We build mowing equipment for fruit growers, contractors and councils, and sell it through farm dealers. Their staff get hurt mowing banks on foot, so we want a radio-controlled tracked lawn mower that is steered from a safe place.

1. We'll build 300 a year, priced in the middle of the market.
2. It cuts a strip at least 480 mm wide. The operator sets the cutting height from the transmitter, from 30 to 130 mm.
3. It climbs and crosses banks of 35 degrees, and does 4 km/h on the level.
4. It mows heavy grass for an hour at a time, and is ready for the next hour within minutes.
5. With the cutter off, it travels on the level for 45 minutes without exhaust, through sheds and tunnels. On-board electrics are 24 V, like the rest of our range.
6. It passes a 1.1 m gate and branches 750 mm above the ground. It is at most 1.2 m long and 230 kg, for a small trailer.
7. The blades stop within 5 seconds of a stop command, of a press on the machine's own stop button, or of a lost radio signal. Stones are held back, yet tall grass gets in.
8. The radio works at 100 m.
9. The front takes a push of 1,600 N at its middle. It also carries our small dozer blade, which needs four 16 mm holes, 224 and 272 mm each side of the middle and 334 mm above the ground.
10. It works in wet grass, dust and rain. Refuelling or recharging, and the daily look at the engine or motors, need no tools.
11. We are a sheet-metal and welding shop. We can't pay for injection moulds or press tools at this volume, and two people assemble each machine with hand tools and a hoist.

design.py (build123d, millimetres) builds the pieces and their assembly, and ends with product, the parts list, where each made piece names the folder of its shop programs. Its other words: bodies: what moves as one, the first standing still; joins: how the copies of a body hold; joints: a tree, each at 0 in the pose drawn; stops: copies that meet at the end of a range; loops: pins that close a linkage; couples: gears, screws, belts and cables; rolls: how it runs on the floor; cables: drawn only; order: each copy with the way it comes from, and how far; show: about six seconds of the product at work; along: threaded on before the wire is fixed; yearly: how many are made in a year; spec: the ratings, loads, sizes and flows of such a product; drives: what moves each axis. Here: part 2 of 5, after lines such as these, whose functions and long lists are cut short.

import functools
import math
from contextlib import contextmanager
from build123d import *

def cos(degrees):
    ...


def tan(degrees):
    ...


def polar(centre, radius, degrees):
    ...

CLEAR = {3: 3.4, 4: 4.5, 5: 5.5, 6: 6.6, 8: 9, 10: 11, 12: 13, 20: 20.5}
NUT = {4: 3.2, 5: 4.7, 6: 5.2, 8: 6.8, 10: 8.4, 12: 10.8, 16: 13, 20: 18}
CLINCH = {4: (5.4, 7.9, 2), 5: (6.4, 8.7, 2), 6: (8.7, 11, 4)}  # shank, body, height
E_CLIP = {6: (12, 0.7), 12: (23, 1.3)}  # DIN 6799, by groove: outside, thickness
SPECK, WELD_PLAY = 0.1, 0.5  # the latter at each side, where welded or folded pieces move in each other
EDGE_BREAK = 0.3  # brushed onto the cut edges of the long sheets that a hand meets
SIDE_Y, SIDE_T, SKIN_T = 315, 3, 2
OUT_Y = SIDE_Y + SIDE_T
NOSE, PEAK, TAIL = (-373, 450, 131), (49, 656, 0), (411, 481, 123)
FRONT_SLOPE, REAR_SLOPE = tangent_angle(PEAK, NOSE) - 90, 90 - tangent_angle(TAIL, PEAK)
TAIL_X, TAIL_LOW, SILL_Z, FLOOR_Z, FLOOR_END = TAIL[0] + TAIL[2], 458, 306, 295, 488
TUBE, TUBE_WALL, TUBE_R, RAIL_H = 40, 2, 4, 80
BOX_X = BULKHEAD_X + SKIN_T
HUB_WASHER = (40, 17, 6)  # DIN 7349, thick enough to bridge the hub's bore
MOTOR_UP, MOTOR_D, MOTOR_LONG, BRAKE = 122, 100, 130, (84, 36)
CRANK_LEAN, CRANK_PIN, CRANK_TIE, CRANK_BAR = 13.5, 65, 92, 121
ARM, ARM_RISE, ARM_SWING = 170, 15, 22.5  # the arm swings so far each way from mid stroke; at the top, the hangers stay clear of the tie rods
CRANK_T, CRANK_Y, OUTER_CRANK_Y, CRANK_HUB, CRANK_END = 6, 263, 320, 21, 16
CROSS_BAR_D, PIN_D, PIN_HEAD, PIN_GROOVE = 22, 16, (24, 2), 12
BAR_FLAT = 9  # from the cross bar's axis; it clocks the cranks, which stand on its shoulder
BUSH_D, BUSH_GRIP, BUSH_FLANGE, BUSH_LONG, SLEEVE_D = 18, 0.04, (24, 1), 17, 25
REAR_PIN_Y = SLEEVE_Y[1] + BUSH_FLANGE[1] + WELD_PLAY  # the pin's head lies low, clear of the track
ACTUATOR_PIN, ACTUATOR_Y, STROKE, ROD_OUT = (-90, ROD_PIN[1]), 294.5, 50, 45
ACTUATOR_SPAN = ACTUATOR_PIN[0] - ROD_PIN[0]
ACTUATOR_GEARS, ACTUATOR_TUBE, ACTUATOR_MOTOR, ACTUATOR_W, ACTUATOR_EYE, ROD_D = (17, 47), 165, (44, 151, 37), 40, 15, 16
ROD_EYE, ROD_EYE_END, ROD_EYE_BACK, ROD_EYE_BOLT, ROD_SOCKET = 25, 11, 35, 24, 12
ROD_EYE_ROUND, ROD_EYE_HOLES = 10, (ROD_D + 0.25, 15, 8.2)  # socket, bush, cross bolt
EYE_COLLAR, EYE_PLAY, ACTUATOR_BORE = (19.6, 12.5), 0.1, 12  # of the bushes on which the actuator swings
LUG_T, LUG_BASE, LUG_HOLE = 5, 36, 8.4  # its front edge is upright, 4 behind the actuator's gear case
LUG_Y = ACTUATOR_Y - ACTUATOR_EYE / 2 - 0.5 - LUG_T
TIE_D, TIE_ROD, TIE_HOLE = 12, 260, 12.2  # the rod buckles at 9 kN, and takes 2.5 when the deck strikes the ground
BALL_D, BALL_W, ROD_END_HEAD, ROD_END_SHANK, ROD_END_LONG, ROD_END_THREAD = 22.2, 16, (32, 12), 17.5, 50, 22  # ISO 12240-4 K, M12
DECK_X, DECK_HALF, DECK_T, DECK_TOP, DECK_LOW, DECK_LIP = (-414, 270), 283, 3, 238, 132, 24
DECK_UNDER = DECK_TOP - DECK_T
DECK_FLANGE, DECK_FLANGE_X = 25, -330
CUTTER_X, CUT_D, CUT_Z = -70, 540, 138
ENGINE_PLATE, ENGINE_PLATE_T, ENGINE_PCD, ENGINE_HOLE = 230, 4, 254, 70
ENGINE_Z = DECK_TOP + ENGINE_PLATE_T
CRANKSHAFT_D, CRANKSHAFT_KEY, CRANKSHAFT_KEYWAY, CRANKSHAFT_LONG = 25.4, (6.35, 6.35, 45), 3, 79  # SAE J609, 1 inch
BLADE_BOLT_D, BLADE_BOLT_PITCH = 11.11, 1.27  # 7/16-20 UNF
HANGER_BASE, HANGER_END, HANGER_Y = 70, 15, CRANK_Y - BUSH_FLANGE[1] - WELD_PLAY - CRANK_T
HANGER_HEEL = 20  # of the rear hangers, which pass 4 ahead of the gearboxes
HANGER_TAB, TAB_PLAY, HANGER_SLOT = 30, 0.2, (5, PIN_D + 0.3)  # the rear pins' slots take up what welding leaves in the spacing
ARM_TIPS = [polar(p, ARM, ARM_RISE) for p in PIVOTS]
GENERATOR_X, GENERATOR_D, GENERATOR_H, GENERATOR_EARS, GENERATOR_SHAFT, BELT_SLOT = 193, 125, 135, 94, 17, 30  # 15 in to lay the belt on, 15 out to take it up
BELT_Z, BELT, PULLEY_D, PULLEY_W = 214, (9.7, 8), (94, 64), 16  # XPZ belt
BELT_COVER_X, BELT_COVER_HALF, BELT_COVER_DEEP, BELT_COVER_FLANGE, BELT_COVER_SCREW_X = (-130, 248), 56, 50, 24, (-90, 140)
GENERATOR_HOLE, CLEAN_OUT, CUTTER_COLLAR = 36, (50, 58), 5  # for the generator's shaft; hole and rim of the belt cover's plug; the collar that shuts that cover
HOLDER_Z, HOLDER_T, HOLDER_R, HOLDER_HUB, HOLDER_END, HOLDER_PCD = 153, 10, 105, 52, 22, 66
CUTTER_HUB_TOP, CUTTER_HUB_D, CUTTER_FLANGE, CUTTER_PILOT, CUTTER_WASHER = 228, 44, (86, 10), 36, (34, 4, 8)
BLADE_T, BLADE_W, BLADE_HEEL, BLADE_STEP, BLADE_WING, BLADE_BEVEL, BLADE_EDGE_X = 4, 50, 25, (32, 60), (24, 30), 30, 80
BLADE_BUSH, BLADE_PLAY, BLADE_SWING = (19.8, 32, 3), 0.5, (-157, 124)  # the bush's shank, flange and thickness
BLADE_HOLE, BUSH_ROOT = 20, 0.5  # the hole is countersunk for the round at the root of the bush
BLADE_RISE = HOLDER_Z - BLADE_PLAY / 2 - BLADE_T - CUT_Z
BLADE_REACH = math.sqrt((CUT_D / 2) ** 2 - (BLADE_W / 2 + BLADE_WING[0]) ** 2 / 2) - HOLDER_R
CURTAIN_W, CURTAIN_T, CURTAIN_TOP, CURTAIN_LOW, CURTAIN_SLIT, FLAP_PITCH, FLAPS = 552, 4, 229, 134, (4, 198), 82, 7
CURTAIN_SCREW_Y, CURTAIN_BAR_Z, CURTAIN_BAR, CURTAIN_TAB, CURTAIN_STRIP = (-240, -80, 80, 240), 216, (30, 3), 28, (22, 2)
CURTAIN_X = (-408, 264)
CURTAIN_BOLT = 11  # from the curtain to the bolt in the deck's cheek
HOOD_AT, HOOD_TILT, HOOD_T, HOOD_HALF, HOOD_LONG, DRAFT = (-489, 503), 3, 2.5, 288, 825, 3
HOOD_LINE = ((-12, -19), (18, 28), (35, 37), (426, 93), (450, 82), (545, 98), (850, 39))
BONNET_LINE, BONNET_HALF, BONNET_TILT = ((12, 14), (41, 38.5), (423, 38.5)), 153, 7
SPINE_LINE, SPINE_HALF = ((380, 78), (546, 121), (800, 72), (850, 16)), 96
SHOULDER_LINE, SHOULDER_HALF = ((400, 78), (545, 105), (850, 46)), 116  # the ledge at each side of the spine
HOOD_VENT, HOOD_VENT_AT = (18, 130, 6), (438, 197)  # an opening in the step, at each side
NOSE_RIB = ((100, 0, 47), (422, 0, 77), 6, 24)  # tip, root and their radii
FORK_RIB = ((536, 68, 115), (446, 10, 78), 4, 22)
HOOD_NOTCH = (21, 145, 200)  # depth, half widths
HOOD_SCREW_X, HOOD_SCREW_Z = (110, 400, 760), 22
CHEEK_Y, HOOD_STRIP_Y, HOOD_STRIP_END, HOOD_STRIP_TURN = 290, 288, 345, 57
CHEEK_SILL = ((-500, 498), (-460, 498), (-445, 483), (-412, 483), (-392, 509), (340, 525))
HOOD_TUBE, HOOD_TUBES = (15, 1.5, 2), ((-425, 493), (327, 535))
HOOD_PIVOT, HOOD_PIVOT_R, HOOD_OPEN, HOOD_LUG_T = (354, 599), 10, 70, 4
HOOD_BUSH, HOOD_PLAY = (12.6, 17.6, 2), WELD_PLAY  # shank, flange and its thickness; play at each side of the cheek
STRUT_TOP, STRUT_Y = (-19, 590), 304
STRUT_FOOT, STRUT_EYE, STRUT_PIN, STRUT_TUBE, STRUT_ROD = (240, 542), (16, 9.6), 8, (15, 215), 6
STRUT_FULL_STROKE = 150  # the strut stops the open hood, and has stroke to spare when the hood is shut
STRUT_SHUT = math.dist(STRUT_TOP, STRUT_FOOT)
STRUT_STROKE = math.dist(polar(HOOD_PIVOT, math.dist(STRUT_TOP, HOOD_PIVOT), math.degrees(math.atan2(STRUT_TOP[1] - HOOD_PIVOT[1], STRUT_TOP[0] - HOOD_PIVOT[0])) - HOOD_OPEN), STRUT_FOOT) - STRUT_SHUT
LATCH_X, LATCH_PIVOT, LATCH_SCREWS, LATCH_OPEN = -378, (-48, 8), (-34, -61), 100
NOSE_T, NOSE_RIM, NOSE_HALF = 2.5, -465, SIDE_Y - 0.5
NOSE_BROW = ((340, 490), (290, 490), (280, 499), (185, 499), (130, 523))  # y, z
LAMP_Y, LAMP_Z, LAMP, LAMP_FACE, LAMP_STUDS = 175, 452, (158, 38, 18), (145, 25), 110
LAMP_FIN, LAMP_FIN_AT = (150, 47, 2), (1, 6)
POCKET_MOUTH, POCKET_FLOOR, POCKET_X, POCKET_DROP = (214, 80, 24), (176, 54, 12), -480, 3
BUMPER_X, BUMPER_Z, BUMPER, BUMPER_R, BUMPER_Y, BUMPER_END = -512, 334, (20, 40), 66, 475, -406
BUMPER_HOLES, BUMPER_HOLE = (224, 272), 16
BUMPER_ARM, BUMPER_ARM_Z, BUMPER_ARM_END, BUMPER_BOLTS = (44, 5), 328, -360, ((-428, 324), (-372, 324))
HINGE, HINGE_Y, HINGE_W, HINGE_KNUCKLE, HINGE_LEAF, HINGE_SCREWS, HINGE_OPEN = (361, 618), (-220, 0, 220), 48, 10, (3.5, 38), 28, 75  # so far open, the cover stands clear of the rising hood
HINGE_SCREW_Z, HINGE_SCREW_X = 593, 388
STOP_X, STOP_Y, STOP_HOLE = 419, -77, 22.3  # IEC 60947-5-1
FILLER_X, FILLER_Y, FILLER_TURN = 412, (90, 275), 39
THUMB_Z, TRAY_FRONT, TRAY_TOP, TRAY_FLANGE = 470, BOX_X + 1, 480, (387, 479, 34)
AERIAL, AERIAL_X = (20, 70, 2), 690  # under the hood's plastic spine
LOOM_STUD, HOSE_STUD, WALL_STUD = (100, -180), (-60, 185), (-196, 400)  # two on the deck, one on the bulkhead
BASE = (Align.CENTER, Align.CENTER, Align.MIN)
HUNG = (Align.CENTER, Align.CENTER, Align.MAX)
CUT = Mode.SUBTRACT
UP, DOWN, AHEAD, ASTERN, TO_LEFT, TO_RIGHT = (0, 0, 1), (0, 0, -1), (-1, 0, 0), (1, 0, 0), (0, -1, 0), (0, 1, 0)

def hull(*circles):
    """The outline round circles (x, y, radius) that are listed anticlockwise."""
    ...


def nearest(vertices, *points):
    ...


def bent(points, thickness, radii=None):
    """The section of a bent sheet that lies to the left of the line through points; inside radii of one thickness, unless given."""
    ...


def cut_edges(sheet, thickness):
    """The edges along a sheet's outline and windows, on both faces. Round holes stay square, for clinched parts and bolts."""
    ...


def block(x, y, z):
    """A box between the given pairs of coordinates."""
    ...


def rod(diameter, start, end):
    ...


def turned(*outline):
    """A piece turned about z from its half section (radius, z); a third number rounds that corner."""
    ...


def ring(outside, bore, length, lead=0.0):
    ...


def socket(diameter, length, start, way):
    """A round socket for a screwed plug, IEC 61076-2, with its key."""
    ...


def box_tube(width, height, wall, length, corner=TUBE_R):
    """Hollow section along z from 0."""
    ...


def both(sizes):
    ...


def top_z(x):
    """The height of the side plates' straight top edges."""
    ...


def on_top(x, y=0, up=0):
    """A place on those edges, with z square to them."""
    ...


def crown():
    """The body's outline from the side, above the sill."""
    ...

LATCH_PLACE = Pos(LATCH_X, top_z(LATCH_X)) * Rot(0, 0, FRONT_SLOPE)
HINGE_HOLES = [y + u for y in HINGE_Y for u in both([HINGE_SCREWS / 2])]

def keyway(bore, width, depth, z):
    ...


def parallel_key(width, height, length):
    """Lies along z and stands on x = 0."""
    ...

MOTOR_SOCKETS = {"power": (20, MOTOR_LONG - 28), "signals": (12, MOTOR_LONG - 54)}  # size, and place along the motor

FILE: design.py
MOTOR_SOCKET_LONG = MOTOR_D / 2 + 12


def make_drive_motor():
    r = MOTOR_D / 2
    with BuildPart() as motor:
        add(turned((0, 0), (r + 1, 0), (r + 1, 12), (r - 1, 12), (r - 1, MOTOR_LONG - 14), (r + 1, MOTOR_LONG - 14), (r + 1, MOTOR_LONG - 3), (r - 2, MOTOR_LONG), (0, MOTOR_LONG)))
        for size, along in MOTOR_SOCKETS.values():
            add(socket(size, MOTOR_SOCKET_LONG, (0, 0, along), TO_LEFT))
    return motor.part


def make_motor_brake():
    with BuildPart() as brake:
        Cylinder(BRAKE[0] / 2, BRAKE[1], align=BASE)
        fillet(brake.edges().group_by(Axis.Z)[-1], 6)
    return brake.part


def make_hub_washer():
    return ring(*HUB_WASHER)


def make_castle_nut():
    """DIN 935 M16."""
    with BuildPart() as nut:
        add(hex_nut(16))
        add(turned((8, NUT[16]), (11, NUT[16]), (11, 19), (8, 19)))
        with Locations((0, 0, NUT[16])), PolarLocations(0, 3, 0, 180):
            Box(30, 4.5, 6, align=BASE, mode=CUT)
    return nut.part


def make_split_pin():
    """ISO 1234 4 x 32, along z, with its eye at the top and its legs spread outside the nut."""
    with BuildPart() as pin:
        add(rod(3.9, (0, 0, -12), (0, 0, 13)))
        for side in (1, -1):
            add(rod(2, (0, side * 0.7, -11), (0, side * 5, -16)))
        with Locations(Pos(0, 0, 15.5) * Rot(90, 0, 0)):
            Torus(2.7, 1.2)
    return pin.part


# ---------------------------------------------------------------- deck lift

UPRIGHT = 90 + CRANK_LEAN


def bar_seat():
    """The hole for an end of the cross bar, with its flat toward +x."""
    with BuildSketch() as hole:
        Circle(CROSS_BAR_D / 2 + SPECK)
        with Locations((BAR_FLAT + SPECK, 0)):
            Rectangle(CROSS_BAR_D, CROSS_BAR_D, align=(Align.MIN, Align.CENTER), mode=CUT)
    return hole.sketch


def crank(top, holes, arm=True, bar=False):
    """A crank plate about its pivot, as it stands at this cutting height. holes: (radius on the upright arm, diameter)."""
    tip = polar((0, 0), ARM, ARM_RISE)
    with BuildPart() as plate:
        with BuildSketch() as outline:
            add(hull((0, 0, CRANK_HUB - 0.5 * arm), (*polar((0, 0), top, UPRIGHT), CRANK_END + 1)))
            if arm:
                add(hull((0, 0, CRANK_HUB), (*tip, CRANK_END)))
                fillet(nearest(outline.vertices(), polar((0, 0), 1.4 * CRANK_HUB, (UPRIGHT + ARM_RISE) / 2)), 20)
            with Locations((0, 0), *[tip] * arm):
                Circle(PIN_D / 2, mode=CUT)
            for radius, diameter in holes:
                with Locations(polar((0, 0), radius, UPRIGHT)):
                    Circle(diameter / 2, mode=CUT)
            if bar:
                with Locations(polar((0, 0), top, UPRIGHT)):
                    add(bar_seat(), mode=CUT)
        extrude(amount=CRANK_T)
    return plate.part


def make_front_crank():
    return crank(CRANK_BAR, ((CRANK_PIN, 10.2), (CRANK_TIE, TIE_HOLE)), bar=True)


def make_rear_crank():
    return crank(CRANK_TIE, ((CRANK_TIE, TIE_HOLE),))


def make_outer_crank():
    return crank(CRANK_BAR, ((CRANK_PIN, 10.2), (CRANK_BAR, CLEAR[12])), arm=False)


CRANK_OUT, BAR_THREAD, BAR_CORE = CRANK_Y + CRANK_T, 28, (10.2, 36)


def make_cross_bar():
    with BuildPart() as bar:
        Cylinder(CROSS_BAR_D / 2, 2 * CRANK_OUT)
        for end in both([1]):
            add(block((BAR_FLAT, CROSS_BAR_D), both([CROSS_BAR_D]), (end * CRANK_Y, end * CRANK_OUT)), mode=CUT)
            add(rod(12, (0, 0, end * CRANK_OUT), (0, 0, end * (CRANK_OUT - BAR_THREAD))), mode=CUT)
            with Locations(Pos(0, 0, end * CRANK_OUT) * Rot(90 - 90 * end, 0, 0)):
                core, deep = BAR_CORE[0] / 2, BAR_CORE[1]
                add(turned((0, 0), (core, 0), (core, core / tan(59) - deep), (0, -deep)), mode=CUT)
    return bar.part


def make_crank_spacer():
    return ring(CROSS_BAR_D - 0.4, 12.5, OUTER_CRANK_Y - CRANK_OUT, 0.5)


def collared_bush(bore, long, shank, flange, thick, *root):
    """A bolt clamps it against z = 0, and a plate or an eye swings on its shank."""
    return turned((bore / 2, 0), (shank / 2 - 0.4, 0), (shank / 2, -0.4), (shank / 2, -long, *root), (flange / 2, -long), (flange / 2, -long - thick), (bore / 2, -long - thick))


def make_rod_eye_bush():
    return collared_bush(10.2, OUTER_CRANK_Y - CRANK_OUT - EYE_COLLAR[1], ROD_EYE_HOLES[1] - EYE_PLAY, *EYE_COLLAR)


def make_rod_eye_spacer():
    return ring(EYE_COLLAR[0], ROD_EYE_HOLES[1], EYE_COLLAR[1], 0.3)


def make_actuator_bush():
    return collared_bush(8.2, SIDE_Y - LUG_Y - LUG_T - EYE_COLLAR[1], ACTUATOR_BORE - EYE_PLAY, *EYE_COLLAR)


FRONT_PIN_GRIP = OUTER_CRANK_Y + CRANK_T - CRANK_Y + 0.2
REAR_PIN_GRIP = REAR_PIN_Y - CRANK_Y + 0.2
DECK_PIN_GRIP = CRANK_OUT - HANGER_Y + WELD_PLAY
PIN_PLAY, PIN_END, CLIP_GROOVE = 0.06, 4.5, E_CLIP[12][1] + 0.05


def clevis_pin(grip):
    """Its head bears on z = 0, and an E-clip sits in the groove beyond the grip."""
    r, groove, head = (PIN_D - PIN_PLAY) / 2, PIN_GROOVE / 2, PIN_HEAD[0] / 2
    return turned((0, PIN_HEAD[1]), (head - 0.5, PIN_HEAD[1]), (head, PIN_HEAD[1] - 0.5), (head, 0), (r, 0), (r, -grip), (groove, -grip), (groove, -grip - CLIP_GROOVE), (r, -grip - CLIP_GROOVE),
                  (r, 1 - grip - PIN_END), (r - 1, -grip - PIN_END), (0, -grip - PIN_END))


def make_front_pivot_pin():
    return clevis_pin(FRONT_PIN_GRIP)


def make_rear_pivot_pin():
    return clevis_pin(REAR_PIN_GRIP)


def make_deck_pin():
    return clevis_pin(DECK_PIN_GRIP)


def flanged_bush(length):
    """ISO 3547; the flange stands on z = 0."""
    return turned((PIN_D / 2, -length), ((BUSH_D + BUSH_GRIP) / 2, -length), ((BUSH_D + BUSH_GRIP) / 2, 0), (BUSH_FLANGE[0] / 2, 0), (BUSH_FLANGE[0] / 2, BUSH_FLANGE[1]), (PIN_D / 2, BUSH_FLANGE[1]))


def make_pivot_bush():
    return flanged_bush(BUSH_LONG - BUSH_FLANGE[1])


def make_hanger_bush():
    return flanged_bush(CRANK_T - BUSH_FLANGE[1])


PISTON = (ACTUATOR_TUBE - 22 - (STROKE - ROD_OUT), 30)  # its front face, ahead of the rear pin, and its length
ACTUATOR_SOCKET = (12, 12, (-ACTUATOR_GEARS[0], 46, 0), ASTERN)


def make_actuator():
    """About its rear pin, which runs along z; the rod leaves toward -x, and the motor lies above the tube."""
    half, (motor, motor_end, motor_up) = ACTUATOR_W / 2, ACTUATOR_MOTOR
    with BuildPart() as case:
        with BuildSketch(Plane.YZ.offset(-ACTUATOR_GEARS[0])):
            with Locations((14, 0)):
                RectangleRounded(84, ACTUATOR_W, 10)
        extrude(amount=ACTUATOR_GEARS[0] - ACTUATOR_GEARS[1])
        fillet(case.edges().group_by(Axis.X)[-1], 3)
        with BuildSketch(Plane.YZ.offset(-ACTUATOR_GEARS[1])):
            with Locations((-5, 0)):
                RectangleRounded(38, ACTUATOR_W - 4, 7)
            with Locations(*[(y, z) for y in (-12, 2) for z in both([half - 2])]):
                Circle(2, mode=CUT)
        extrude(amount=ACTUATOR_GEARS[1] - ACTUATOR_TUBE + 8)
        for start, length in ((ACTUATOR_GEARS[1], 18), (ACTUATOR_TUBE - 8, 8)):
            with BuildSketch(Plane.YZ.offset(-start)):
                with Locations((-5, 0)):
                    RectangleRounded(41, ACTUATOR_W - 1, 8)
            extrude(amount=-length)
        with Locations(Pos(-ACTUATOR_GEARS[1], motor_up) * Rot(0, -90, 0)):
            long = motor_end - ACTUATOR_GEARS[1]
            add(turned((0, 0), (motor / 2, 0), (motor / 2, long - 3), (motor / 2 - 3, long), (8, long), (8, long + 4), (0, long + 4)))
        add(socket(*ACTUATOR_SOCKET))
        with BuildSketch():
            add(hull((0, 0, 11), (-ACTUATOR_GEARS[0] - 5, 0, 11)))
            Circle(ACTUATOR_BORE / 2, mode=CUT)
        extrude(amount=ACTUATOR_EYE / 2, both=True)
        add(rod(ROD_D + 0.1, (-ACTUATOR_TUBE, 0, 0), (-PISTON[0], 0, 0)), mode=CUT)
        add(rod(ROD_D + 4.1, (-PISTON[0] - (STROKE - ROD_OUT), 0, 0), (PISTON[1] + ROD_OUT - PISTON[0], 0, 0)), mode=CUT)
    return case.part


def make_actuator_rod():
    with BuildPart() as piece:
        add(rod(ROD_D, (ROD_SOCKET - ACTUATOR_SPAN, 0, 0), (-PISTON[0], 0, 0)))
        add(rod(ROD_D + 4, (-PISTON[0], 0, 0), (PISTON[1] - PISTON[0], 0, 0)))
        with Locations((ROD_EYE_BOLT - ACTUATOR_SPAN, 0)):
            Cylinder(4.1, ROD_D, mode=CUT)
    return piece.part


def make_rod_eye():
    """About the crank's bolt; its socket takes the actuator's rod from +x."""
    with BuildPart() as eye:
        with BuildSketch() as outline:
            Polygon((-ROD_EYE_END, -ROD_EYE / 2), (ROD_EYE_BACK, -ROD_EYE / 2), (ROD_EYE_BACK, ROD_EYE / 2), (-ROD_EYE_END, ROD_EYE / 2), align=None)
            fillet(outline.vertices().group_by(Axis.X)[0], ROD_EYE_ROUND)
            Circle(ROD_EYE_HOLES[1] / 2, mode=CUT)
            with Locations((ROD_EYE_BOLT, 0)):
                Circle(ROD_EYE_HOLES[2] / 2, mode=CUT)
        extrude(amount=ROD_EYE / 2, both=True)
        add(rod(ROD_EYE_HOLES[0], (ROD_SOCKET - 1, 0, 0), (ROD_EYE_BACK, 0, 0)), mode=CUT)
    return eye.part


def make_rod_end():
    with BuildPart() as end:
        Cylinder(ROD_END_HEAD[0] / 2, ROD_END_HEAD[1])
        add(rod(ROD_END_SHANK, (ROD_END_HEAD[0] / 2 - 2, 0, 0), (ROD_END_LONG, 0, 0)))
        Sphere(BALL_D / 2 + 0.03, mode=CUT)
        add(rod(TIE_D, (ROD_END_LONG - ROD_END_THREAD - 2, 0, 0), (ROD_END_LONG, 0, 0)), mode=CUT)
    return end.part


def make_rod_end_ball():
    with BuildPart() as ball:
        Sphere(BALL_D / 2)
        Box(2 * BALL_D, 2 * BALL_D, BALL_W, mode=Mode.INTERSECT)
        Hole(TIE_D / 2 + 0.02)
    return ball.part


def make_tie_rod():
    return rod(TIE_D, (0, 0, 0), (0, 0, -TIE_ROD))


# ---------------------------------------------------------------- deck and cutter

ENGINE_BOLTS = [polar((0, 0), ENGINE_PCD / 2, 45 + 90 * k) for k in range(4)]
BELT_COVER_SCREWS = [(x, y) for x in BELT_COVER_SCREW_X for y in both([BELT_COVER_HALF + BELT_COVER_FLANGE - 9])]
CURTAIN_BOLT_X = (CURTAIN_X[0] + CURTAIN_BOLT + CURTAIN_BAR[1] + 3, CURTAIN_X[1] - CURTAIN_BOLT - CURTAIN_BAR[1] - 3)


def engine_seat():
    with BuildSketch() as holes:
        Circle(ENGINE_HOLE / 2)
        with Locations(*ENGINE_BOLTS):
            Circle(CLEAR[10] / 2)
    return holes.sketch


def make_deck(brushed=True):
    """A channel with a lip at each end, through which the grass comes and goes. Beside the blades its cheeks are flanged outward."""
    inner, lip_half, fold = DECK_HALF - DECK_T, DECK_HALF - 3 * DECK_T, DECK_LOW + 3 * DECK_T
    with BuildPart() as deck:
        with BuildSketch(Plane.YZ.offset(DECK_X[0] + 2)):
            add(bent(((DECK_HALF, DECK_LOW), (DECK_HALF, DECK_TOP), (-DECK_HALF, DECK_TOP), (-DECK_HALF, DECK_LOW)), DECK_T))
        extrude(amount=DECK_X[1] - DECK_X[0] - 4)
        add(block((DECK_FLANGE_X - DECK_T, DECK_X[1]), both([DECK_HALF]), (DECK_LOW, fold)), mode=CUT)
        fillet(deck.edges().filter_by(Axis.Y).group_by(Axis.Z)[0], 8)
        with BuildSketch(Plane.YZ.offset(DECK_FLANGE_X)):
            add(bent(((inner, fold + 1), (inner, DECK_LOW), (DECK_HALF + DECK_FLANGE, DECK_LOW)), DECK_T))
            mirror(about=Plane.YZ)
        extrude(amount=DECK_X[1] - 2 - DECK_FLANGE_X)
        fillet([e for e in deck.edges().filter_by(Axis.Z) if abs(e.center().Y) > DECK_HALF + DECK_FLANGE - SPECK], 10)
        with BuildSketch(Plane.XZ):
            add(bent(((DECK_X[1] + DECK_LIP + 2, DECK_TOP - DECK_LIP), (DECK_X[1] + 2, DECK_TOP), (DECK_X[0] - 2, DECK_TOP), (DECK_X[0] - DECK_LIP - 2, DECK_TOP - DECK_LIP)), DECK_T))
        extrude(amount=lip_half, both=True)
        with BuildSketch(Plane.XY.offset(DECK_UNDER)):
            with Locations((CUTTER_X, 0)):
                add(engine_seat())
            with Locations((GENERATOR_X, 0)):
                SlotCenterToCenter(BELT_SLOT, GENERATOR_HOLE)
                with GridLocations(0, 2 * GENERATOR_EARS, 1, 2):
                    SlotCenterToCenter(BELT_SLOT, CLEAR[8])
            with Locations(*BELT_COVER_SCREWS, LOOM_STUD, HOSE_STUD):
                Circle(2.5)
            with Locations(*[(x, y) for x, _ in ARM_TIPS for y in both([HANGER_Y + CRANK_T / 2])]):
                Rectangle(HANGER_TAB + TAB_PLAY, CRANK_T + TAB_PLAY)
        extrude(amount=DECK_T, mode=CUT)
        for x in CURTAIN_BOLT_X:
            for y in both([1]):
                add(rod(CLEAR[8], (x, y * inner, CURTAIN_BAR_Z), (x, y * DECK_HALF, CURTAIN_BAR_Z)), mode=CUT)
        if brushed:
            chamfer(cut_edges(deck.part, DECK_T), EDGE_BREAK)
    return deck.part


def make_engine_plate():
    with BuildPart() as plate:
        with BuildSketch():
            RectangleRounded(ENGINE_PLATE, ENGINE_PLATE, 20)
            add(engine_seat(), mode=CUT)
            with Locations(*[(x - CUTTER_X, y) for x, y in BELT_COVER_SCREWS[:2]]):
                Circle(6, mode=CUT)
        extrude(amount=ENGINE_PLATE_T)
    return plate.part


def hanger(slotted):
    """Stands on y = 0, with its tab in the deck."""
    high, (travel, slot) = ARM_TIPS[0][1] - DECK_TOP, HANGER_SLOT
    eyes = [(x, high, HANGER_END) for x in ((travel / 2, -travel / 2) if slotted else (0,))]
    heel = HANGER_HEEL if slotted else HANGER_BASE / 2
    with BuildPart() as plate:
        with BuildSketch():
            add(hull((heel - HANGER_BASE, 0, 0), (heel, 0, 0), *eyes))
            Rectangle(HANGER_TAB, DECK_T, align=(Align.CENTER, Align.MAX))
            with Locations((0, high)):
                if slotted:
                    SlotCenterToCenter(travel, slot, mode=CUT)
                else:
                    Circle(BUSH_D / 2, mode=CUT)
        extrude(amount=CRANK_T)
    return plate.part


def make_hanger():
    return hanger(slotted=False)


def make_rear_hanger():
    return hanger(slotted=True)


def make_belt_cover():
    """A tray that hangs under the deck from z = 0."""
    floor, (front, rear), half = -BELT_COVER_DEEP, BELT_COVER_X, BELT_COVER_HALF
    with BuildPart() as cover:
        with BuildSketch(Plane.YZ.offset(front + 2 * SKIN_T + 1)):
            add(bent(((-half - BELT_COVER_FLANGE, -SKIN_T), (-half - SKIN_T, -SKIN_T), (-half - SKIN_T, floor), (half + SKIN_T, floor), (half + SKIN_T, -SKIN_T), (half + BELT_COVER_FLANGE, -SKIN_T)), SKIN_T))
        extrude(amount=rear - front - 4 * SKIN_T - 2)
        with BuildSketch(Plane.XZ):
            add(bent(((front, -3), (front, floor), (rear, floor), (rear, -3)), SKIN_T))
        extrude(amount=half - SKIN_T - 1, both=True)
        with Locations((CUTTER_X, 0, floor)):
            Cylinder(CUTTER_FLANGE[0] / 2 + 2, SKIN_T, align=BASE, mode=CUT)
        with Locations((GENERATOR_X, 0, floor)):
            Cylinder(CLEAN_OUT[0] / 2, SKIN_T, align=BASE, mode=CUT)
        with Locations(*BELT_COVER_SCREWS):
            Cylinder(CLEAR[5] / 2, SKIN_T, align=HUNG, mode=CUT)
    return cover.part


def make_clean_out_plug():
    """Its rim lies under the belt cover's floor, z = 0."""
    hole, rim = (d / 2 for d in CLEAN_OUT)
    return turned((0, -2), (rim, -2), (rim, 0), (hole, 0), (hole, SKIN_T), (hole + 1.5, SKIN_T), (hole - 1, SKIN_T + 3), (hole - 3, SKIN_T + 3), (hole - 3, 0), (0, 0))


def make_curtain_bar(brushed=True):
    """Lies along y behind the curtain, which hangs on x = 0; its tabs point to +x."""
    half = DECK_HALF - DECK_T - SPECK
    with BuildPart() as bar:
        with BuildSketch():
            add(bent(((CURTAIN_TAB, half), (0, half), (0, -half), (CURTAIN_TAB, -half)), CURTAIN_BAR[1]))
        extrude(amount=CURTAIN_BAR[0] / 2, both=True)
        for y in CURTAIN_SCREW_Y:
            add(rod(5, (0, y, 0), (CURTAIN_BAR[1], y, 0)), mode=CUT)
        x = CURTAIN_BOLT_X[0] - CURTAIN_X[0]
        add(rod(CLEAR[8], (x, -DECK_HALF, 0), (x, DECK_HALF, 0)), mode=CUT)
        if brushed:
            chamfer(cut_edges(bar.part, CURTAIN_BAR[1]), EDGE_BREAK)
    return bar.part


def make_curtain():
    """Seven flaps on one head; the screws lie on y = 0."""
    with BuildPart() as curtain:
        with BuildSketch():
            with Locations((0, CURTAIN_TOP - CURTAIN_BAR_Z)):
                Rectangle(CURTAIN_W, CURTAIN_TOP - CURTAIN_LOW, align=(Align.CENTER, Align.MAX))
            with Locations((0, CURTAIN_LOW - CURTAIN_BAR_Z)), GridLocations(FLAP_PITCH, 0, FLAPS - 1, 1):
                SlotOverall(2 * (CURTAIN_SLIT[1] - CURTAIN_LOW), CURTAIN_SLIT[0], rotation=90, mode=CUT)
            with Locations(*[(y, 0) for y in CURTAIN_SCREW_Y]):
                Circle(CLEAR[5] / 2, mode=CUT)
        extrude(amount=CURTAIN_T)
    return curtain.part


def make_curtain_strip(brushed=True):
    with BuildPart() as strip:
        with BuildSketch():
            RectangleRounded(CURTAIN_W - 8, CURTAIN_STRIP[0], 3)
            with Locations(*[(y, 0) for y in CURTAIN_SCREW_Y]):
                Circle(CLEAR[5] / 2, mode=CUT)
        extrude(amount=CURTAIN_STRIP[1])
        if brushed:
            chamfer(cut_edges(strip.part, CURTAIN_STRIP[1]), EDGE_BREAK)
    return strip.part


GROOVE_DEEP, GROOVE_FLANK = 11, 17  # ISO 4183, SPZ


def pulley_rim(diameter, z):
    """From its lower face over the groove to its upper face."""
    r, top, floor = diameter / 2, BELT[0] / 2, BELT[0] / 2 - GROOVE_DEEP * tan(GROOVE_FLANK)
    return (r, z - PULLEY_W / 2), (r, z - top), (r - GROOVE_DEEP, z - floor), (r - GROOVE_DEEP, z + floor), (r, z + top), (r, z + PULLEY_W / 2)


HOLDER_TOP = HOLDER_Z + HOLDER_T
HOLDER_BOLTS = [polar((0, 0), HOLDER_PCD / 2, 60 + 120 * k) for k in range(3)]
BLADE_PIVOTS = [polar((0, 0), HOLDER_R, 120 * k) for k in range(3)]
COLLAR_Z = [DECK_UNDER - BELT_COVER_DEEP + SKIN_T / 2 - HOLDER_TOP + z for z in both([CUTTER_COLLAR / 2])]


def make_cutter_hub():
    """Carries the blade holder on z = 0, and drives the generator's belt. Its collar runs in the belt cover's hole, and flings the clippings off."""
    bore, top, belt, r = CRANKSHAFT_D / 2 + 0.01, CUTTER_HUB_TOP - HOLDER_TOP, BELT_Z - HOLDER_TOP, CUTTER_HUB_D / 2
    with BuildPart() as hub:
        add(turned((bore, -HOLDER_T + 0.5), (CUTTER_PILOT / 2 - 0.5, -HOLDER_T + 0.5), (CUTTER_PILOT / 2, -HOLDER_T + 1), (CUTTER_PILOT / 2, 0), (CUTTER_FLANGE[0] / 2, 0), (CUTTER_FLANGE[0] / 2, CUTTER_FLANGE[1]),
                   (r, CUTTER_FLANGE[1]), (r, COLLAR_Z[0]), *[(CUTTER_FLANGE[0] / 2, z) for z in COLLAR_Z], (r, COLLAR_Z[1]),
                   (r, belt - PULLEY_W / 2), *pulley_rim(PULLEY_D[0], belt), (r, belt + PULLEY_W / 2), (r, top), (bore + 0.8, top), (bore, top - 0.8)))
        add(keyway(CRANKSHAFT_D, CRANKSHAFT_KEY[0], CRANKSHAFT_KEYWAY, (-HOLDER_T, top)), mode=CUT)
        with Locations(*HOLDER_BOLTS):
            Cylinder(4, CUTTER_FLANGE[1], align=BASE, mode=CUT)
    return hub.part


GENERATOR_KEY, GENERATOR_KEYWAY = (5, 5, 14), 2.3  # DIN 6885 A 5 x 5


def make_generator_pulley():
    bore = GENERATOR_SHAFT / 2 + 0.01
    with BuildPart() as pulley:
        add(turned((bore, -PULLEY_W / 2), *pulley_rim(PULLEY_D[1], 0), (bore + 0.5, PULLEY_W / 2), (bore, PULLEY_W / 2 - 0.5)))
        add(keyway(GENERATOR_SHAFT, GENERATOR_KEY[0], GENERATOR_KEYWAY, both([PULLEY_W])), mode=CUT)
    return pulley.part


def make_belt():
    circles = ((CUTTER_X, 0, PULLEY_D[0] / 2), (GENERATOR_X, 0, PULLEY_D[1] / 2))
    way, top, root = hull(*circles).wire(), BELT[0] / 2, BELT[0] / 2 - BELT[1] * tan(GROOVE_FLANK)
    start, ahead = way @ 0, way % 0
    inward = Vector(0, 0, 1).cross(ahead)
    inward *= math.copysign(1, inward.dot(way.center() - start))
    with BuildPart() as belt:
        with BuildSketch(Plane(start, x_dir=inward, z_dir=ahead)):
            Polygon((0, -top), (BELT[1], -root), (BELT[1], root), (0, top), align=None)
        sweep(path=way)
    return belt.part


def make_blade_holder():
    with BuildPart() as holder:
        with BuildSketch() as outline:
            for pivot in BLADE_PIVOTS:
                add(hull((0, 0, HOLDER_HUB - 10), (*pivot, HOLDER_END)))
            fillet([v for v in outline.vertices() if Vector(v).length < HOLDER_R / 2], 40)
            Circle(CUTTER_PILOT / 2 + 0.15, mode=CUT)
            with Locations(*HOLDER_BOLTS):
                Circle(CLEAR[8] / 2, mode=CUT)
            with Locations(*BLADE_PIVOTS):
                Circle(6, mode=CUT)
        extrude(amount=HOLDER_T)
    return holder.part


def make_blade():
    """About its pivot, with the cutting face on z = 0. The edge leads toward -y, and the wing rises behind it."""
    radius, lead = 3 * BLADE_T, -BLADE_W / 2
    with BuildPart() as blade:
        with BuildSketch(Plane.XZ):
            add(bent(((-BLADE_HEEL, BLADE_RISE), (BLADE_STEP[0], BLADE_RISE), (BLADE_STEP[1], 0), (BLADE_REACH, 0)), BLADE_T, (radius, radius)))
        extrude(amount=BLADE_W / 2, both=True)
        fillet(blade.edges().filter_by(Axis.Z).group_by(Axis.X)[0], 20)
        with BuildSketch(Plane.YZ.offset(BLADE_EDGE_X + 20)):
            knee = (BLADE_W / 2 + 5, 0)
            add(bent(((0, 0), knee, polar(knee, BLADE_WING[0], BLADE_WING[1])), BLADE_T, (radius,)))
        extrude(amount=BLADE_REACH - BLADE_EDGE_X - 24)
        with BuildSketch(Plane.YZ.offset(BLADE_EDGE_X)):
            Polygon((lead, 0), (lead + BLADE_T / tan(BLADE_BEVEL), BLADE_T), (lead, BLADE_T), align=None)
        extrude(amount=BLADE_REACH, mode=CUT)
        with Locations(Plane.XY.offset(BLADE_RISE).reverse()):
            CounterSinkHole(BLADE_HOLE / 2, BLADE_HOLE / 2 + BUSH_ROOT, 2 * BLADE_T, 90)
    return blade.part


def make_blade_bush():
    return collared_bush(12.5, BLADE_T + BLADE_PLAY, *BLADE_BUSH, BUSH_ROOT)


def make_cutter_washer():
    """Its spigot fills the hub's bore, short of the crankshaft's end, and carries the bolt's pull across it."""
    return collared_bush(11.5, CUTTER_WASHER[2], CRANKSHAFT_D - 0.2, *CUTTER_WASHER[:2])


def make_cutter_bolt():
    with BuildPart() as bolt:
        add(hex_head(15.9, 7.1))
        add(rod(BLADE_BOLT_D, (0, 0, 0), (0, 0, -38)))
    return bolt.part


def make_cutter_key():
    return parallel_key(*CRANKSHAFT_KEY)


def make_generator_key():
    return parallel_key(*GENERATOR_KEY)


CRANKCASE, CYLINDER, SHROUD = (112, 150), (-235, -278, 100), (160, -165, 255, 300)  # radius, height; barrel, head, height; radius, nose, heights
CRANK_KEY_AT = (CRANKSHAFT_D / 2 - 3.5, 0, -48)
BRAKE_COIL, BRAKE_COIL_AT = (40, 60), polar((0, 0), CRANKCASE[0] + 8, -25)  # of the flywheel brake
ENGINE_SOCKET = (12, 12, (*BRAKE_COIL_AT, CRANKCASE[1] - BRAKE_COIL[1]), DOWN)  # ignition and brake

@functools.cache
def make_engine():
    """Crankcase, barrel and head, standing on the SAE J609 flange, with the cylinder toward -x."""
    with BuildPart() as engine:
        with BuildSketch():
            Circle(CRANKCASE[0] - 14)
            for bolt in ENGINE_BOLTS:
                add(hull((0, 0, 40), (*bolt, 15)))
        extrude(amount=28)
        add(turned((0, 28), (CRANKCASE[0] - 14, 28), (CRANKCASE[0], 45), (CRANKCASE[0], 62), (CRANKCASE[0] + 7, 62), (CRANKCASE[0] + 7, 74), (CRANKCASE[0], 74), (CRANKCASE[0] - 4, CRANKCASE[1]), (0, CRANKCASE[1])))
        add(rod(98, (0, 0, CYLINDER[2] - 5), (CYLINDER[0], 0, CYLINDER[2] - 5)))
        for k in range(9):
            with BuildSketch(Plane.YZ.offset(CYLINDER[0] + 13 * k)):
                with Locations((0, CYLINDER[2] - 8)):
                    RectangleRounded(136, 116, 20)
            extrude(amount=4)
        with BuildSketch(Plane.YZ.offset(CYLINDER[0])):
            with Locations((0, CYLINDER[2] - 5)):
                RectangleRounded(96, 100, 18)
        extrude(amount=CYLINDER[1] - CYLINDER[0], taper=8)
        add(rod(15, (CYLINDER[0] - 10, -30, 125), (CYLINDER[0] - 50, -62, 125)))  # spark plug
        add(rod(44, (-195, 0, 100), (-195, 105, 100)))  # carburettor
        add(rod(30, (-195, 0, 100), (-195, -90, 100)))  # exhaust port
        add(rod(26, (60, 85, 70), (95, 150, 150)))  # oil filler
        with Locations((*BRAKE_COIL_AT, CRANKCASE[1])):
            Cylinder(BRAKE_COIL[0] / 2, BRAKE_COIL[1], align=HUNG)
        add(socket(*ENGINE_SOCKET))
        add(rod(35.1, (0, 0, 0), (0, 0, 140)), mode=CUT)
        add(rod(120.2, (0, 0, 69.9), (0, 0, 120.1)), mode=CUT)
        with Locations(*ENGINE_BOLTS):
            Cylinder(5, 24, align=BASE, mode=CUT)
    return engine.part


def make_crankshaft():
    step = CUTTER_HUB_TOP - ENGINE_Z
    with BuildPart() as shaft:
        add(turned((0, 139), (17.5, 139), (17.5, 120), (60, 120), (60, 70), (17.5, 70), (17.5, step), (CRANKSHAFT_D / 2, step), (CRANKSHAFT_D / 2, 1 - CRANKSHAFT_LONG), (CRANKSHAFT_D / 2 - 1, -CRANKSHAFT_LONG),
                   (BLADE_BOLT_D / 2, -CRANKSHAFT_LONG), (BLADE_BOLT_D / 2, 36 - CRANKSHAFT_LONG), (0, 36 - CRANKSHAFT_LONG)))
        with Locations(CRANK_KEY_AT):
            add(make_cutter_key(), mode=CUT)
    return shaft.part


def make_engine_shroud():
    radius, nose, shoulder, top = SHROUD
    with BuildPart() as shroud:
        with BuildSketch(Plane.XY.offset(CRANKCASE[1])):
            add(hull((0, 0, radius), (nose, 0, 78)))
        extrude(amount=shoulder - CRANKCASE[1])
        fillet(shroud.edges().group_by(Axis.Z)[-1], 40)
        add(turned((0, shoulder), (112, shoulder), (100, top - 12), (88, top), (0, top)))
        with Locations((0, 0, top)), PolarLocations(60, 24):
            Box(44, 6, 8, mode=CUT)  # fan screen
        add(make_engine(), mode=CUT)
    return shroud.part


def make_air_filter():
    with BuildPart() as box:
        add(block((-275, -135), (105, 185), (45, 148)))
        fillet(box.edges(), 14)
    return box.part


def make_muffler():
    with BuildPart() as box:
        add(block((-290, -120), (-175, -90), (50, 148)))
        fillet(box.edges().filter_by(Axis.X), 22)
        add(rod(26, (-280, -135, 72), (-335, -135, 40)))  # tail pipe, toward the open front
    return box.part


def make_starter_motor():
    with BuildPart() as starter:
        add(rod(66, (45, -138, 45), (45, -138, CRANKCASE[1])))
        add(rod(8, (45, -138, 70), (45, -180, 70)))  # terminal
        add(make_engine(), mode=CUT)
    return starter.part


GENERATOR_STEP = BELT_Z + PULLEY_W / 2 - DECK_TOP
GENERATOR_SOCKET = (24, GENERATOR_D / 2 + 10, (0, 0, GENERATOR_H - 22), TO_RIGHT)


def make_generator():
    r = GENERATOR_D / 2
    with BuildPart() as generator:
        with BuildSketch():
            for y in both([GENERATOR_EARS]):
                add(hull((0, 0, r - 14), (0, y, 14)))
            with GridLocations(0, 2 * GENERATOR_EARS, 1, 2):
                Circle(CLEAR[8] / 2, mode=CUT)
        extrude(amount=10)
        add(turned((0, 10), (r, 10), (r, 30), (r - 5, 30), (r - 5, GENERATOR_H - 30), (r, GENERATOR_H - 30), (r, GENERATOR_H - 8), (r - 8, GENERATOR_H), (0, GENERATOR_H)))
        with Locations((0, 0, GENERATOR_H)), PolarLocations(38, 12):
            Box(22, 7, 8, mode=CUT)
        add(socket(*GENERATOR_SOCKET))
        add(rod(22.1, (0, 0, 0), (0, 0, 110)), mode=CUT)
        add(rod(70.2, (0, 0, 39.9), (0, 0, 90.1)), mode=CUT)
    return generator.part


GENERATOR_KEY_AT = (GENERATOR_SHAFT / 2 - 3, 0, BELT_Z - DECK_TOP + 0.5)
GENERATOR_THREAD = (GENERATOR_STEP - PULLEY_W + 0.5, GENERATOR_STEP - PULLEY_W - 14)


def make_generator_rotor():
    with BuildPart() as rotor:
        add(turned((0, 109), (11, 109), (11, 90), (35, 90), (35, 40), (11, 40), (11, GENERATOR_STEP), (GENERATOR_SHAFT / 2, GENERATOR_STEP), (GENERATOR_SHAFT / 2, GENERATOR_THREAD[0]),
                   (8, GENERATOR_THREAD[0]), (8, GENERATOR_THREAD[1]), (0, GENERATOR_THREAD[1])))
        with Locations(GENERATOR_KEY_AT):
            add(make_generator_key(), mode=CUT)
    return rotor.part


def make_pulley_nut():
    return hex_nut(16)


# ---------------------------------------------------------------- hood, nose and bumper

HOOD_PLACE = Pos(HOOD_AT[0], 0, HOOD_AT[1]) * Rot(0, -HOOD_TILT, 0)
HOOD_SCREWS = [(p.X, p.Z) for p in ((HOOD_PLACE * Pos(x, 0, HOOD_SCREW_Z)).position for x in HOOD_SCREW_X)]
WELL_NUT = (9.6, 14, 15)  # body, flange, length
TOOL_FLOOR = -30


def ridge(line, half, draft, blend, edge, inset):
    """A raised form of the hood: line is its crest from the side, half its half width at the highest point, draft the lean of its flanks."""
    top = max(z for _, z in line)
    width = half - inset / cos(draft)
    with BuildPart() as form:
        with BuildSketch(Plane.XZ) as side:
            Polygon(*line, (line[-1][0], TOOL_FLOOR), (line[0][0], TOOL_FLOOR), align=None)
            fillet(nearest(side.vertices(), *line[1:-1]), blend)
            if inset:
                offset(amount=-inset, kind=Kind.INTERSECTION)
        extrude(amount=2 * HOOD_HALF, both=True)
        with BuildSketch(Plane.YZ):
            Polygon(*[(way * (width + (top - z) * tan(draft)), z) for way, z in ((1, TOOL_FLOOR - 5), (1, top + 5), (-1, top + 5), (-1, TOOL_FLOOR - 5))], align=None)
        extrude(amount=2 * HOOD_LONG, both=True, mode=Mode.INTERSECT)
        flanks = [face for face in form.faces() if abs(face.normal_at().Y) > 0.3]
        fillet([e for face in flanks for e in face.edges() if line[0][0] + inset + SPECK < e.center().X < line[-1][0] - inset - SPECK and e.center().Z > TOOL_FLOOR + 5], edge - inset)
    return form.part


def rib(tip, root, tip_radius, root_radius, inset):
    """A tapered bead with round ends."""
    way = Vector(root) - Vector(tip)
    with BuildPart() as bead:
        with BuildSketch(Plane(tip, x_dir=way, z_dir=way.cross(Vector(0, 0, -1)))):
            add(hull((0, 0, tip_radius - inset), (way.length, 0, root_radius - inset)))
            split(bisect_by=Plane.XZ)
        revolve(axis=Axis(tip, way))
    return bead.part


@functools.cache
def hood_form(inset):
    """The hood as a solid, so far inside its outer face."""
    with BuildPart() as form:
        add(ridge(HOOD_LINE, HOOD_HALF - HOOD_LINE[5][1] * tan(DRAFT), DRAFT, 14, 9, inset))
        with Locations(Rot(0, -BONNET_TILT, 0)):
            add(ridge(BONNET_LINE, BONNET_HALF, 52, 14, 10, inset))
        add(ridge(SHOULDER_LINE, SHOULDER_HALF, 25, 14, 5, inset))
        add(ridge(SPINE_LINE, SPINE_HALF, 25, 20, 7, inset))
        add(rib(*NOSE_RIB, inset))
        for way in both([1]):
            add(rib(*[(x, way * y, z) for x, y, z in FORK_RIB[:2]], *FORK_RIB[2:], inset))
    return form.part


def hood_notch():
    depth, narrow, wide = HOOD_NOTCH
    with BuildSketch() as notch:
        Polygon((-10, -wide - 26), (depth, -narrow), (depth, narrow), (-10, wide + 26), align=None)
        fillet(notch.vertices().group_by(Axis.X)[-1], 80)
    return notch.sketch


def hood_vent(side):
    with BuildSketch() as vent:
        with Locations((HOOD_VENT_AT[0], side * HOOD_VENT_AT[1])):
            RectangleRounded(*HOOD_VENT)
    return vent.sketch


def make_hood_panel():
    with BuildPart() as panel:
        add(hood_form(0))
        add(hood_form(HOOD_T), mode=CUT)
        add(block((-20, HOOD_LONG), both([SIDE_Y]), (0, 200)), mode=Mode.INTERSECT)
        extrude(hood_notch(), amount=60, mode=CUT)
        for side in both([1]):
            extrude(hood_vent(side), amount=200, mode=CUT)
        for x in HOOD_SCREW_X:
            for way in both([1]):
                add(rod(WELL_NUT[0], (x, way * (HOOD_HALF - 8), HOOD_SCREW_Z), (x, way * SIDE_Y, HOOD_SCREW_Z)), mode=CUT)
    return panel.part


def on_spine(x):
    """A place on the rear slope of the hood's spine, with z square to it."""
    (x0, z0), (x1, z1) = SPINE_LINE[1:3]
    slope = math.degrees(math.atan2(z0 - z1, x1 - x0))
    return HOOD_PLACE * Pos(x, 0, z0 - (x - x0) * tan(slope)) * Rot(0, slope, 0)


def make_aerial():
    with BuildPart() as aerial:
        with BuildSketch():
            RectangleRounded(*AERIAL[:2], 3)
        extrude(amount=AERIAL[2])
        Box(AERIAL[0], 8, 3 * AERIAL[2], align=BASE)  # where its lead leaves
    return aerial.part


def make_well_nut():
    """Rubber, with a brass M5 thread; the screw draws it up behind the panel. Its flange bears on z = 0."""
    body, flange, length = WELL_NUT
    gap = CHEEK_Y - HOOD_HALF + HOOD_SCREW_Z * tan(DRAFT)
    return turned((2.5, 0), (flange / 2, 0), (flange / 2, -gap), (body / 2, -gap), (body / 2, -gap - HOOD_T - 0.3), (body / 2 + 1, -gap - HOOD_T - 2), (body / 2, -gap - HOOD_T - 5), (body / 2, -length), (2.5, -length))


def make_hood_strip(brushed=True):
    """Lies on the side plate's edge; z runs across it from its middle."""
    start, knee = 90 + FRONT_SLOPE, 90 + FRONT_SLOPE + HOOD_STRIP_TURN
    tip = polar(polar(NOSE, NOSE[2], knee), 8, knee + 90)
    corner = polar(NOSE, NOSE[2] / cos(HOOD_STRIP_TURN / 2), (start + knee) / 2)
    with BuildPart() as strip:
        with BuildSketch():
            add(bent((tip, corner, PEAK[:2], (HOOD_STRIP_END, top_z(HOOD_STRIP_END))), SKIN_T, (NOSE[2], SKIN_T)))
        extrude(amount=(OUT_Y - HOOD_STRIP_Y) / 2, both=True)
        for place in KEEPER_HOLES:
            with Locations(place):
                Cylinder(CLINCH[4][0] / 2, 4 * SKIN_T, mode=CUT)
        if brushed:
            chamfer(cut_edges(strip.part, SKIN_T), EDGE_BREAK)
    return strip.part


KEEPER_HOLES = [LATCH_PLACE * Pos(u, 0) * Rot(-90, 0, 0) for u in both([6])]


def make_hood_cheek():
    with BuildPart() as cheek:
        with BuildSketch():
            add(crown())
            Polygon(*CHEEK_SILL, (HOOD_STRIP_END, HOOD_PIVOT[1] - 30), (HOOD_STRIP_END, PEAK[1]), (CHEEK_SILL[0][0], PEAK[1]), align=None, mode=Mode.INTERSECT)
            add(hull((*HOOD_PIVOT, HOOD_PIVOT_R), (HOOD_PIVOT[0] - 35, HOOD_PIVOT[1] - 10, 22)))
            for diameter, places in ((HOOD_BUSH[0] + 0.4, [HOOD_PIVOT]), (CLEAR[6], [STRUT_TOP]), (CLEAR[5], HOOD_SCREWS)):
                with Locations(*places):
                    Circle(diameter / 2, mode=CUT)
        extrude(amount=SKIN_T)
    return cheek.part


def make_hood_bush():
    return collared_bush(8.2, SKIN_T + 2 * HOOD_PLAY, *HOOD_BUSH)


def make_hood_tube():
    return box_tube(HOOD_TUBE[0], HOOD_TUBE[0], HOOD_TUBE[1], 2 * CHEEK_Y, HOOD_TUBE[2])


STRUT_BOSS = STRUT_Y - 5 - CHEEK_Y - SKIN_T


def make_strut_boss():
    return ring(15.6, 6, STRUT_BOSS)


def make_shoulder_screw():
    """ISO 7379 8 x 10, M6."""
    with BuildPart() as screw:
        add(turned((0, 5.5), (6.5, 5.5), (6.5, 0), (3.98, 0), (3.98, -10), (3, -10), (3, -21), (0, -21)))
        add(hex_socket(4, 5.5), mode=CUT)
    return screw.part


def strut_end(diameter, length):
    with BuildPart() as end:
        Cylinder(STRUT_EYE[0] / 2, STRUT_EYE[1])
        add(rod(STRUT_ROD, (0, 0, 0), (20, 0, 0)))
        add(rod(diameter, (14, 0, 0), (length, 0, 0)))
        Hole(STRUT_PIN / 2 + 0.02)
    return end.part


STRUT_PISTON = (STRUT_TUBE[1] - 25 - STRUT_STROKE, 12)  # its outer face, from the tube's eye, and its length


def make_strut_tube():
    with BuildPart() as tube:
        add(strut_end(*STRUT_TUBE))
        add(rod(STRUT_ROD + 0.1, (STRUT_PISTON[0], 0, 0), (STRUT_TUBE[1], 0, 0)), mode=CUT)
        head = STRUT_PISTON[0] + STRUT_STROKE
        add(rod(12.1, (head - STRUT_FULL_STROKE - STRUT_PISTON[1], 0, 0), (head, 0, 0)), mode=CUT)
    return tube.part


def make_strut_rod():
    reach = STRUT_SHUT - STRUT_PISTON[0]
    with BuildPart() as piece:
        add(strut_end(STRUT_ROD, reach))
        add(rod(12, (reach, 0, 0), (reach + STRUT_PISTON[1], 0, 0)))
    return piece.part


# The latch's axes: x along the side plate's top edge, y up from it, z outward.
LATCH_BAR = (SKIN_T + 1.5 + 1.5, 4.5)  # y and z of the loop's cross bar


@functools.cache
def make_latch_lever():
    """Lever, sprung loop and their rivets, turning as one"""
    v, w = LATCH_PIVOT
    with BuildPart() as lever:
        with BuildLine() as loop:
            FilletPolyline((-12, -14, 6), (-12, *LATCH_BAR), (12, *LATCH_BAR), (12, -14, 6), radius=4)
        with BuildSketch(Plane(loop.line @ 0, z_dir=loop.line % 0)):
            Circle(1.5)
        sweep()
        for u in both([1]):
            add(rod(7, (13 * u, -12, 6), (15 * u, -30, 7)))  # spring barrels
            add(rod(3, (15 * u, -28, 7), (8 * u, -42, 8)))
        add(block(both([9]), (v - 4, -22), (5.5, 12)))
        add(block(both([7.5]), (v - 4, -22), (5.5, 10.5)), mode=CUT)
        with BuildSketch(Plane.XY.offset(10.5)):
            with Locations((0, -20)):
                SlotOverall(16, 12, rotation=90)
        extrude(amount=1.5)
        add(rod(3, (-9, v, w), (9, v, w)))
        add(rod(8.5, (0, LATCH_SCREWS[0], 0), (0, LATCH_SCREWS[0], 15)), mode=CUT)
    return lever.part


def make_latch_base():
    v, w = LATCH_PIVOT
    with BuildPart() as base:
        with BuildSketch():
            with Locations((0, sum(LATCH_SCREWS) / 2)):
                SlotCenterToCenter(LATCH_SCREWS[0] - LATCH_SCREWS[1], 14.6, rotation=90)
        extrude(amount=1.5)
        for u in both([1]):
            add(block((5.8 * u, 7.3 * u), (v - 2, v + 4), (1.5, w)))
            add(rod(4.8, (5.8 * u, v, w), (7.3 * u, v, w)))
        add(rod(3.1, (-9, v, w), (9, v, w)), mode=CUT)
        with Locations(*[(0, y) for y in LATCH_SCREWS]):
            Hole(CLEAR[4] / 2)
    return base.part


def make_latch_keeper():
    """Lies on the hood's strip, and holds its hook out over the edge."""
    lip = LATCH_BAR[1] + 1.5
    with BuildPart() as keeper:
        add(block(both([12]), (SKIN_T, SKIN_T + 1.5), (-24, 0)))
        add(block(both([7]), (SKIN_T, SKIN_T + 1.5), (0, lip + 1)))
        add(block(both([7]), (SKIN_T, SKIN_T + 1.9), (lip - 0.3, lip + 1)))
        for u in both([6]):
            add(rod(CLEAR[4], (u, 0, -KEEPER_AT), (u, 10, -KEEPER_AT)), mode=CUT)
    return keeper.part


KEEPER_AT = (OUT_Y - HOOD_STRIP_Y) / 2


@functools.cache
def nose_form(inset):
    """The nose as a solid, so far inside its outer face; it leaves its tool toward -x."""
    back, front = NOSE_RIM + 12, NOSE[0] - NOSE[2] - 3
    with BuildPart() as form:
        for x in (back, front):
            with BuildSketch(Plane.YZ.offset(x)) as brow:
                drop = (NOSE_RIM - x) * tan(DRAFT) + inset
                Polygon(*[(y, z) for y, z in NOSE_BROW], *[(-y, z) for y, z in NOSE_BROW[::-1]], (-NOSE_BROW[0][0], SILL_Z), (NOSE_BROW[0][0], SILL_Z), align=None)
                fillet(nearest(brow.vertices(), *[(way * y, z) for y, z in NOSE_BROW[3:] for way in (-1, 1)]), 60)
                fillet(nearest(brow.vertices(), *[(way * y, z) for y, z in NOSE_BROW[1:3] for way in (-1, 1)]), 14)
                if abs(drop) > 1e-6:
                    offset(amount=-drop, kind=Kind.INTERSECTION)
        loft(ruled=True)
        add(rod(2 * (NOSE[2] - inset), (NOSE[0], -SIDE_Y - 10, NOSE[1]), (NOSE[0], SIDE_Y + 10, NOSE[1])), mode=Mode.INTERSECT)
        for y in both([LAMP_Y]):
            for x, z, (width, height, corner), grow in ((front, LAMP_Z - POCKET_DROP, POCKET_MOUTH, 1.2 * inset), (POCKET_X + inset, LAMP_Z, POCKET_FLOOR, 0.6 * inset)):
                with BuildSketch(Plane.YZ.offset(x)):
                    with Locations((y, z)):
                        RectangleRounded(width + 2 * grow, height + 2 * grow, corner + grow)
            loft(ruled=True, mode=CUT)
        drum = max(form.faces().filter_by(GeomType.CYLINDER), key=lambda face: face.area)
        fillet([e for e in drum.edges() if abs(e.center().Y) < SIDE_Y + 5 and e.center().X < back - 1], 5 - inset)
    return form.part


LAMP_HOLES = [(y + u, 12 if u == 0 else CLEAR[5]) for y in both([LAMP_Y]) for u in (-LAMP_STUDS / 2, 0, LAMP_STUDS / 2)]


def make_nose():
    with BuildPart() as nose:
        add(nose_form(0))
        add(nose_form(NOSE_T), mode=CUT)
        add(block((-600, NOSE_RIM), both([NOSE_HALF]), (0, PEAK[1])), mode=Mode.INTERSECT)
        for y, diameter in LAMP_HOLES:
            add(rod(diameter, (POCKET_X - 1, y, LAMP_Z), (NOSE_RIM, y, LAMP_Z)), mode=CUT)
    return nose.part


LAMP_SOCKET = (10, 14, (0, 0, 0), DOWN)


def make_lamp():
    """Its finned back lies on z = 0, with two M5 studs and the socket behind it."""
    with BuildPart() as lamp:
        with BuildSketch():
            RectangleRounded(*LAMP[:2], 6)
        extrude(amount=LAMP[2])
        with Locations(*[(0, 0, z) for z in LAMP_FIN_AT]):
            Box(*LAMP_FIN, align=BASE)
        with BuildSketch(Plane.XY.offset(LAMP[2] - 6)):
            RectangleRounded(*LAMP_FACE, 3)
        extrude(amount=6, mode=CUT)
        with GridLocations(LAMP_STUDS, 0, 2, 1):
            Cylinder(2.5, 14, align=HUNG)
        add(socket(*LAMP_SOCKET))
    return lamp.part


def make_lamp_reflector():
    with BuildPart() as reflector:
        with BuildSketch(Plane.XY.offset(LAMP[2] - 6)):
            RectangleRounded(*LAMP_FACE, 3)
        extrude(amount=6)
        with BuildSketch(Plane.XY.offset(LAMP[2])):
            with GridLocations(66, 0, 2, 1):
                Rectangle(54, 20)
        extrude(amount=-5, taper=55, mode=CUT)
        with Locations((0, 0, LAMP[2])), GridLocations(LAMP_FACE[0] - 10, 0, 2, 1):
            Cylinder(2.5, 2, align=HUNG, mode=CUT)  # its two sunk screws
    return reflector.part


BUMPER_MID = BUMPER_X + BUMPER[0] / 2


def make_bumper():
    with BuildPart() as bumper:
        with BuildLine() as way:
            FilletPolyline((BUMPER_END, -BUMPER_Y), (BUMPER_MID, -BUMPER_Y), (BUMPER_MID, BUMPER_Y), (BUMPER_END, BUMPER_Y), radius=BUMPER_R)
        with BuildSketch(Plane.YZ.offset(BUMPER_END)):
            with Locations((-BUMPER_Y, 0)):
                RectangleRounded(*BUMPER, TUBE_R)
                RectangleRounded(BUMPER[0] - 2 * TUBE_WALL, BUMPER[1] - 2 * TUBE_WALL, TUBE_R - TUBE_WALL, mode=CUT)
        sweep(path=way.line)
        for y in both(BUMPER_HOLES):  # for the dozer blade
            add(rod(BUMPER_HOLE, (BUMPER_X, y, 0), (BUMPER_MID, y, 0)), mode=CUT)
    return bumper.part


def make_bumper_arm():
    with BuildPart() as arm:
        with BuildSketch() as outline:
            with Locations((BUMPER_X + BUMPER[0], BUMPER_ARM_Z)):
                Rectangle(BUMPER_ARM_END + 4 - BUMPER_X - BUMPER[0], BUMPER_ARM[0], align=(Align.MIN, Align.CENTER))
            fillet(outline.vertices().group_by(Axis.X)[-1], 8)
            with Locations(*BUMPER_BOLTS):
                Circle(CLEAR[8] / 2, mode=CUT)
        extrude(amount=BUMPER_ARM[1])
    return arm.part


# ---------------------------------------------------------------- rear box

COVER_NUTS = [on_top(HINGE_SCREW_X, y) for y in HINGE_HOLES]


def make_rear_cover(brushed=True):
    with BuildPart() as cover:
        with BuildSketch(Plane.XZ):
            add(bent(((BOX_X, top_z(BOX_X)), (TAIL_X, top_z(TAIL_X)), (TAIL_X, TAIL_LOW)), SKIN_T, (TAIL[2],)))
        extrude(amount=OUT_Y, both=True)
        with BuildPart(mode=CUT) as opening:  # over the fuel cap, cut square to the sheet
            with BuildSketch(Plane.XZ.offset(-FILLER_Y[0])):
                start = (FILLER_X, top_z(FILLER_X))
                Polygon(polar(start, -10, 90 - REAR_SLOPE), polar(start, 10, 90 - REAR_SLOPE), polar(TAIL, TAIL[2] + 20, 90 - FILLER_TURN), polar(TAIL, TAIL[2] - 20, 90 - FILLER_TURN), align=None)
            extrude(amount=FILLER_Y[0] - FILLER_Y[1])
            ends = [e for e in opening.edges() if abs((e % 0).Y) < 0.5 and e.length < 45]
            fillet(ends, 12)
        with Locations(on_top(STOP_X, STOP_Y)):
            Cylinder(STOP_HOLE / 2, 4 * SKIN_T, mode=CUT)
        with Locations(*COVER_NUTS):
            Cylinder(CLINCH[4][0] / 2, 4 * SKIN_T, mode=CUT)
        add(rod(CLEAR[5] + 1, (TAIL_X - 1, 0, THUMB_Z), (TAIL_X + 5, 0, THUMB_Z)), mode=CUT)
        if brushed:
            chamfer(cut_edges(cover.part, SKIN_T), EDGE_BREAK)
    return cover.part


def hinge_leaf(outline, knuckles):
    """A leaf of a butt hinge whose pin runs along y through the origin."""
    with BuildPart() as leaf:
        with BuildSketch(Plane.XZ):
            Polygon(*[(x - HINGE[0], z - HINGE[1]) for x, z in outline], align=None)
        extrude(amount=HINGE_W / 2, both=True)
        add(rod(HINGE_KNUCKLE + 0.4, (0, -HINGE_W, 0), (0, HINGE_W, 0)), mode=CUT)
        for span in knuckles:
            add(rod(HINGE_KNUCKLE + 0.4, (0, span[0], 0), (0, span[1], 0)))
    return leaf.part


def countersink():
    """For ISO 10642 M4, from the face at z = 0."""
    return turned((0, 1), (4.5, 1), (4.5, 0), (CLEAR[4] / 2, CLEAR[4] / 2 - 4.5), (CLEAR[4] / 2, -6), (0, -6))
